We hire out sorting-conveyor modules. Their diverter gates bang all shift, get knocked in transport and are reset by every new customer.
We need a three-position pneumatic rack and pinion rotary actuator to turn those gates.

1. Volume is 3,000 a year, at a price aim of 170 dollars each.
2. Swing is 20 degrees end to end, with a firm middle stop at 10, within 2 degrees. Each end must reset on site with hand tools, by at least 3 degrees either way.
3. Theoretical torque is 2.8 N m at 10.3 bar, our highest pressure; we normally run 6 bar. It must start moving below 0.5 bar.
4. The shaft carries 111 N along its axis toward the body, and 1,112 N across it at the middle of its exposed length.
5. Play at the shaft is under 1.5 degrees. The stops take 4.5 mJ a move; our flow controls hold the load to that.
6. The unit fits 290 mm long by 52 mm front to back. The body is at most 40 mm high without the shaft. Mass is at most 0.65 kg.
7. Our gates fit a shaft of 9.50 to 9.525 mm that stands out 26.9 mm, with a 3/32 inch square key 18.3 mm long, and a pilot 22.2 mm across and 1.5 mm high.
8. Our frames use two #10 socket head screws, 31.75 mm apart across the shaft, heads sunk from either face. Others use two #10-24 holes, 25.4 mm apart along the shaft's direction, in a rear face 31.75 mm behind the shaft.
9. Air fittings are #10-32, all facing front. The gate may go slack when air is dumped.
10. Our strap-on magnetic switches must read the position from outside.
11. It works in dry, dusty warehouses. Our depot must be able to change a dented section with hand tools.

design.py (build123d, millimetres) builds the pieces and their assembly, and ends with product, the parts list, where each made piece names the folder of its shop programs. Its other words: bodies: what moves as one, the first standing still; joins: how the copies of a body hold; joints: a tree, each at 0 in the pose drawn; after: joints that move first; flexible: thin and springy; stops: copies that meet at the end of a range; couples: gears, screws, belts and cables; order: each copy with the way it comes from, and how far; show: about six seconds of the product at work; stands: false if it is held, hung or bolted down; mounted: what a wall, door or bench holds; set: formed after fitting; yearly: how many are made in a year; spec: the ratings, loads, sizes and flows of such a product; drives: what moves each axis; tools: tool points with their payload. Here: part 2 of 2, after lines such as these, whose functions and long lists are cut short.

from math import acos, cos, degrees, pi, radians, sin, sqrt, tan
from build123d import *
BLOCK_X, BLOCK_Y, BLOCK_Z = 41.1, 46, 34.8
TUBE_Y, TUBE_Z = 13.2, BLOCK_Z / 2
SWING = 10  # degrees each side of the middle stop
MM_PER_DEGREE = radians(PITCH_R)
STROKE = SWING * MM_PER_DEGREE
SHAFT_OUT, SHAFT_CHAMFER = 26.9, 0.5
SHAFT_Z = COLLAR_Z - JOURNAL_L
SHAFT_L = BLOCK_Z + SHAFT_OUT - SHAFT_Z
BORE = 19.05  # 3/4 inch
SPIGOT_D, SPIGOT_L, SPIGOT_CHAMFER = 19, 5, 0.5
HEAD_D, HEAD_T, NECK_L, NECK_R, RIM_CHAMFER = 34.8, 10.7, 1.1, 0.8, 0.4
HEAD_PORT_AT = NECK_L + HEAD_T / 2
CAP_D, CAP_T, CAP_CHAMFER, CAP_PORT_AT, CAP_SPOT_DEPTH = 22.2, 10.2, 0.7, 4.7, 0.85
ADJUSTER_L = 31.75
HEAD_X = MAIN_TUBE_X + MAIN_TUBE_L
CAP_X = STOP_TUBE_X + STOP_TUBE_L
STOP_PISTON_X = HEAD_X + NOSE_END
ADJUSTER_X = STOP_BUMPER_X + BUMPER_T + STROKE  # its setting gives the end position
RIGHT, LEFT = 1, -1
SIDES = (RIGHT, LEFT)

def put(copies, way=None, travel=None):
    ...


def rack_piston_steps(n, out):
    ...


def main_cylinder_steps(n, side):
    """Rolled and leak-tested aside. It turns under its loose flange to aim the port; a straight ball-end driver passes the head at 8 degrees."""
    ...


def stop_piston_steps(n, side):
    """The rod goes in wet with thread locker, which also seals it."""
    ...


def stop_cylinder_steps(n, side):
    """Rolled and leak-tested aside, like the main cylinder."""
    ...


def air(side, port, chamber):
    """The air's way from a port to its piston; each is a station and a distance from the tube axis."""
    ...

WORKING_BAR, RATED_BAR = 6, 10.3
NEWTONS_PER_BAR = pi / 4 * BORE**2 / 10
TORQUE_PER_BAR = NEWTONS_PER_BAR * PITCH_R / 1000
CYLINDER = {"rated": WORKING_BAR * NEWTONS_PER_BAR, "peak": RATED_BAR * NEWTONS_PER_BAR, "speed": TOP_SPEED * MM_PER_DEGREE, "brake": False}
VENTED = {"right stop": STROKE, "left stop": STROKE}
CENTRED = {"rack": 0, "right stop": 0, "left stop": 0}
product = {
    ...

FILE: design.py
    # The ranges are those that the adjusters are locked at; backed right out, they leave 29 degrees between the bumper rings
    "joints": [
        {"name": "shaft", "type": "hinge", "on": "frame", "moves": "shaft", "at": [0, 0, TUBE_Z], "axis": [0, 0, 1], "range": [-SWING, SWING], "after": VENTED},
        {"name": "rack", "type": "slide", "on": "frame", "moves": "rack", "at": [0, TUBE_Y, TUBE_Z], "axis": [1, 0, 0], "range": [-STROKE, STROKE], "after": VENTED},
        {"name": "right stop", "type": "slide", "on": "frame", "moves": "right stop", "at": [STOP_PISTON_X, TUBE_Y, TUBE_Z], "axis": [1, 0, 0], "range": [0, STROKE]},
        {"name": "left stop", "type": "slide", "on": "frame", "moves": "left stop", "at": [-STOP_PISTON_X, TUBE_Y, TUBE_Z], "axis": [-1, 0, 0], "range": [0, STROKE]},
    ],
    "couples": [{"follows": "shaft", "drive": "rack", "ratio": -1 / MM_PER_DEGREE, "between": ["Pinion-1", "Rack-1"]}],
    "stops": [
        {"joint": "right stop", "at": 0, "between": ["Stop piston-1", "Middle head-1"]},
        {"joint": "right stop", "at": STROKE, "between": ["Bumper-1", "Adjuster-1"]},
        {"joint": "left stop", "at": 0, "between": ["Stop piston-2", "Middle head-2"]},
        {"joint": "left stop", "at": STROKE, "between": ["Bumper-2", "Adjuster-2"]},
        {"joint": "rack", "at": STROKE, "between": ["Rack piston-1", "Stop rod-1"]},
        {"joint": "rack", "at": -STROKE, "between": ["Rack piston-2", "Stop rod-2"]},
    ],
    # Supply: filtered air, 6 bar working and 10.3 bar at most, from the user's three 3/2 valves. The unit has no electrics.
    # Right head port: shaft anticlockwise. Left head port: shaft clockwise. Both cap ports, head ports vented: middle.
    # The stops and bumpers are rated for 4.5 mJ (0.04 in lbf): the user's flow controls keep a load under that, or it gets stops of its own.
    "drives": [
        {"joint": "rack", "by": ["Main tube-1", "Rack piston-1"], **CYLINDER},  # at the shaft 1.64 N m at 6 bar, 2.8 N m at 10.3 bar
        {"joint": "right stop", "by": ["Stop tube-1", "Stop piston-1"], **CYLINDER},
        {"joint": "left stop", "by": ["Stop tube-2", "Stop piston-2"], **CYLINDER},
    ],
    "tools": [{"on": "Shaft-1", "at": [0, 0, SHAFT_Z + SHAFT_L], "payload_kg": 11.3}],  # 25 lbf along the shaft
    "order": [
        put("Block-1"),
        put("Rack support-1", [1, 0, 0], 40),
        put("Support pin-1", [0, 1, 0], 14),
        put("Rear bush-1", [0, 0, 1], 40),
        {"group": "rack", "steps": [*rack_piston_steps(1, [1, 0, 0]), put("Rack-1", [-1, 0, 0], 15), put("Roll pin-1", [0, -1, 0], 22)]},
        put("@rack", [1, 0, 0], 65),  # from here the gauge pin holds it centred, its teeth toward the shaft
        {"group": "left piston", "steps": rack_piston_steps(2, [-1, 0, 0])},
        put("@left piston", [-1, 0, 0], 15),
        put("Roll pin-2", [0, -1, 0], 22),
        {"group": "shaft", "steps": [put("Shaft-1"), put("Pinion key-1", [0, 1, 0], 6), put("Pinion-1", [0, 0, 1], 55)]},
        put("@shaft", [0, 0, 1], 40),  # gripped with its keyseat to the back, so that a tooth meets the middle gap
        put("Front bush-1", [0, 0, 1], 40),
        put("Set screw-1", [0, -1, 0], 12),
        *main_cylinder_steps(1, RIGHT),
        *main_cylinder_steps(2, LEFT),
        *stop_piston_steps(1, RIGHT),
        *stop_piston_steps(2, LEFT),
        # The middle is set here: with both stop pistons held on their heads, each rod is screwed in by its slot until it
        # touches its rack piston. That takes up all the lengths between. The gauge pin comes out when the bond has cured.
        *stop_cylinder_steps(1, RIGHT),
        *stop_cylinder_steps(2, LEFT),
        put("Key-1", [0, 1, 0], 6),
        put("Label-1", [0, -1, 0], 6),
    ],
    "show": [
        {"move": {"rack": -STROKE, **VENTED}, "seconds": 0.9},
        {"move": {"rack": STROKE}, "seconds": 1.3},
        {"move": CENTRED, "seconds": 0.9},
        {"move": {"rack": STROKE, **VENTED}, "seconds": 0.9},
        {"move": {"rack": -STROKE}, "seconds": 1.3},
        {"move": CENTRED, "seconds": 0.9},
    ],
    "stands": False,
    "mounted": ["Block-1"],
    "spec": {
        "grams": 550,
        "size": [2 * (ADJUSTER_X + ADJUSTER_L), BLOCK_Y, BLOCK_Z + SHAFT_OUT],
        "mates": [[f"{name}-{n}", "10-32"] for name in ("Middle head", "End cap") for n in (1, 2)],
        "flows": [flow for side in SIDES for flow in (
            air(side, (HEAD_X + HEAD_PORT_AT, HEAD_D / 2 - 2), (HEAD_X - SPIGOT_L - 1.5, BORE / 3)),
            air(side, (CAP_X + CAP_PORT_AT, CAP_D / 2 - 2), (CAP_X - SPIGOT_L - 1.5, BORE / 3)),
        )],
        "work": [{"drive": "rack", "by": "fluid", "out": "shaft", "travel": 2 * SWING, "newtons": 1400, "rated": WORKING_BAR * NEWTONS_PER_BAR}],
        "loads": [
            {"on": "Shaft-1", "newtons": 111, "way": [0, 0, -1], "at": [0, 0, BLOCK_Z + SHAFT_OUT]},  # 25 lbf
            {"on": "Shaft-1", "newtons": 1112, "way": [1, 0, 0], "at": [0, 0, BLOCK_Z + SHAFT_OUT / 2]},  # 250 lbf
            {"joint": "shaft", "newton_metres": RATED_BAR * TORQUE_PER_BAR},
            *[{"in": f"{name}-{n}", "bar": RATED_BAR} for name in ("Main tube", "Stop tube") for n in (1, 2)],
        ],
    },
}
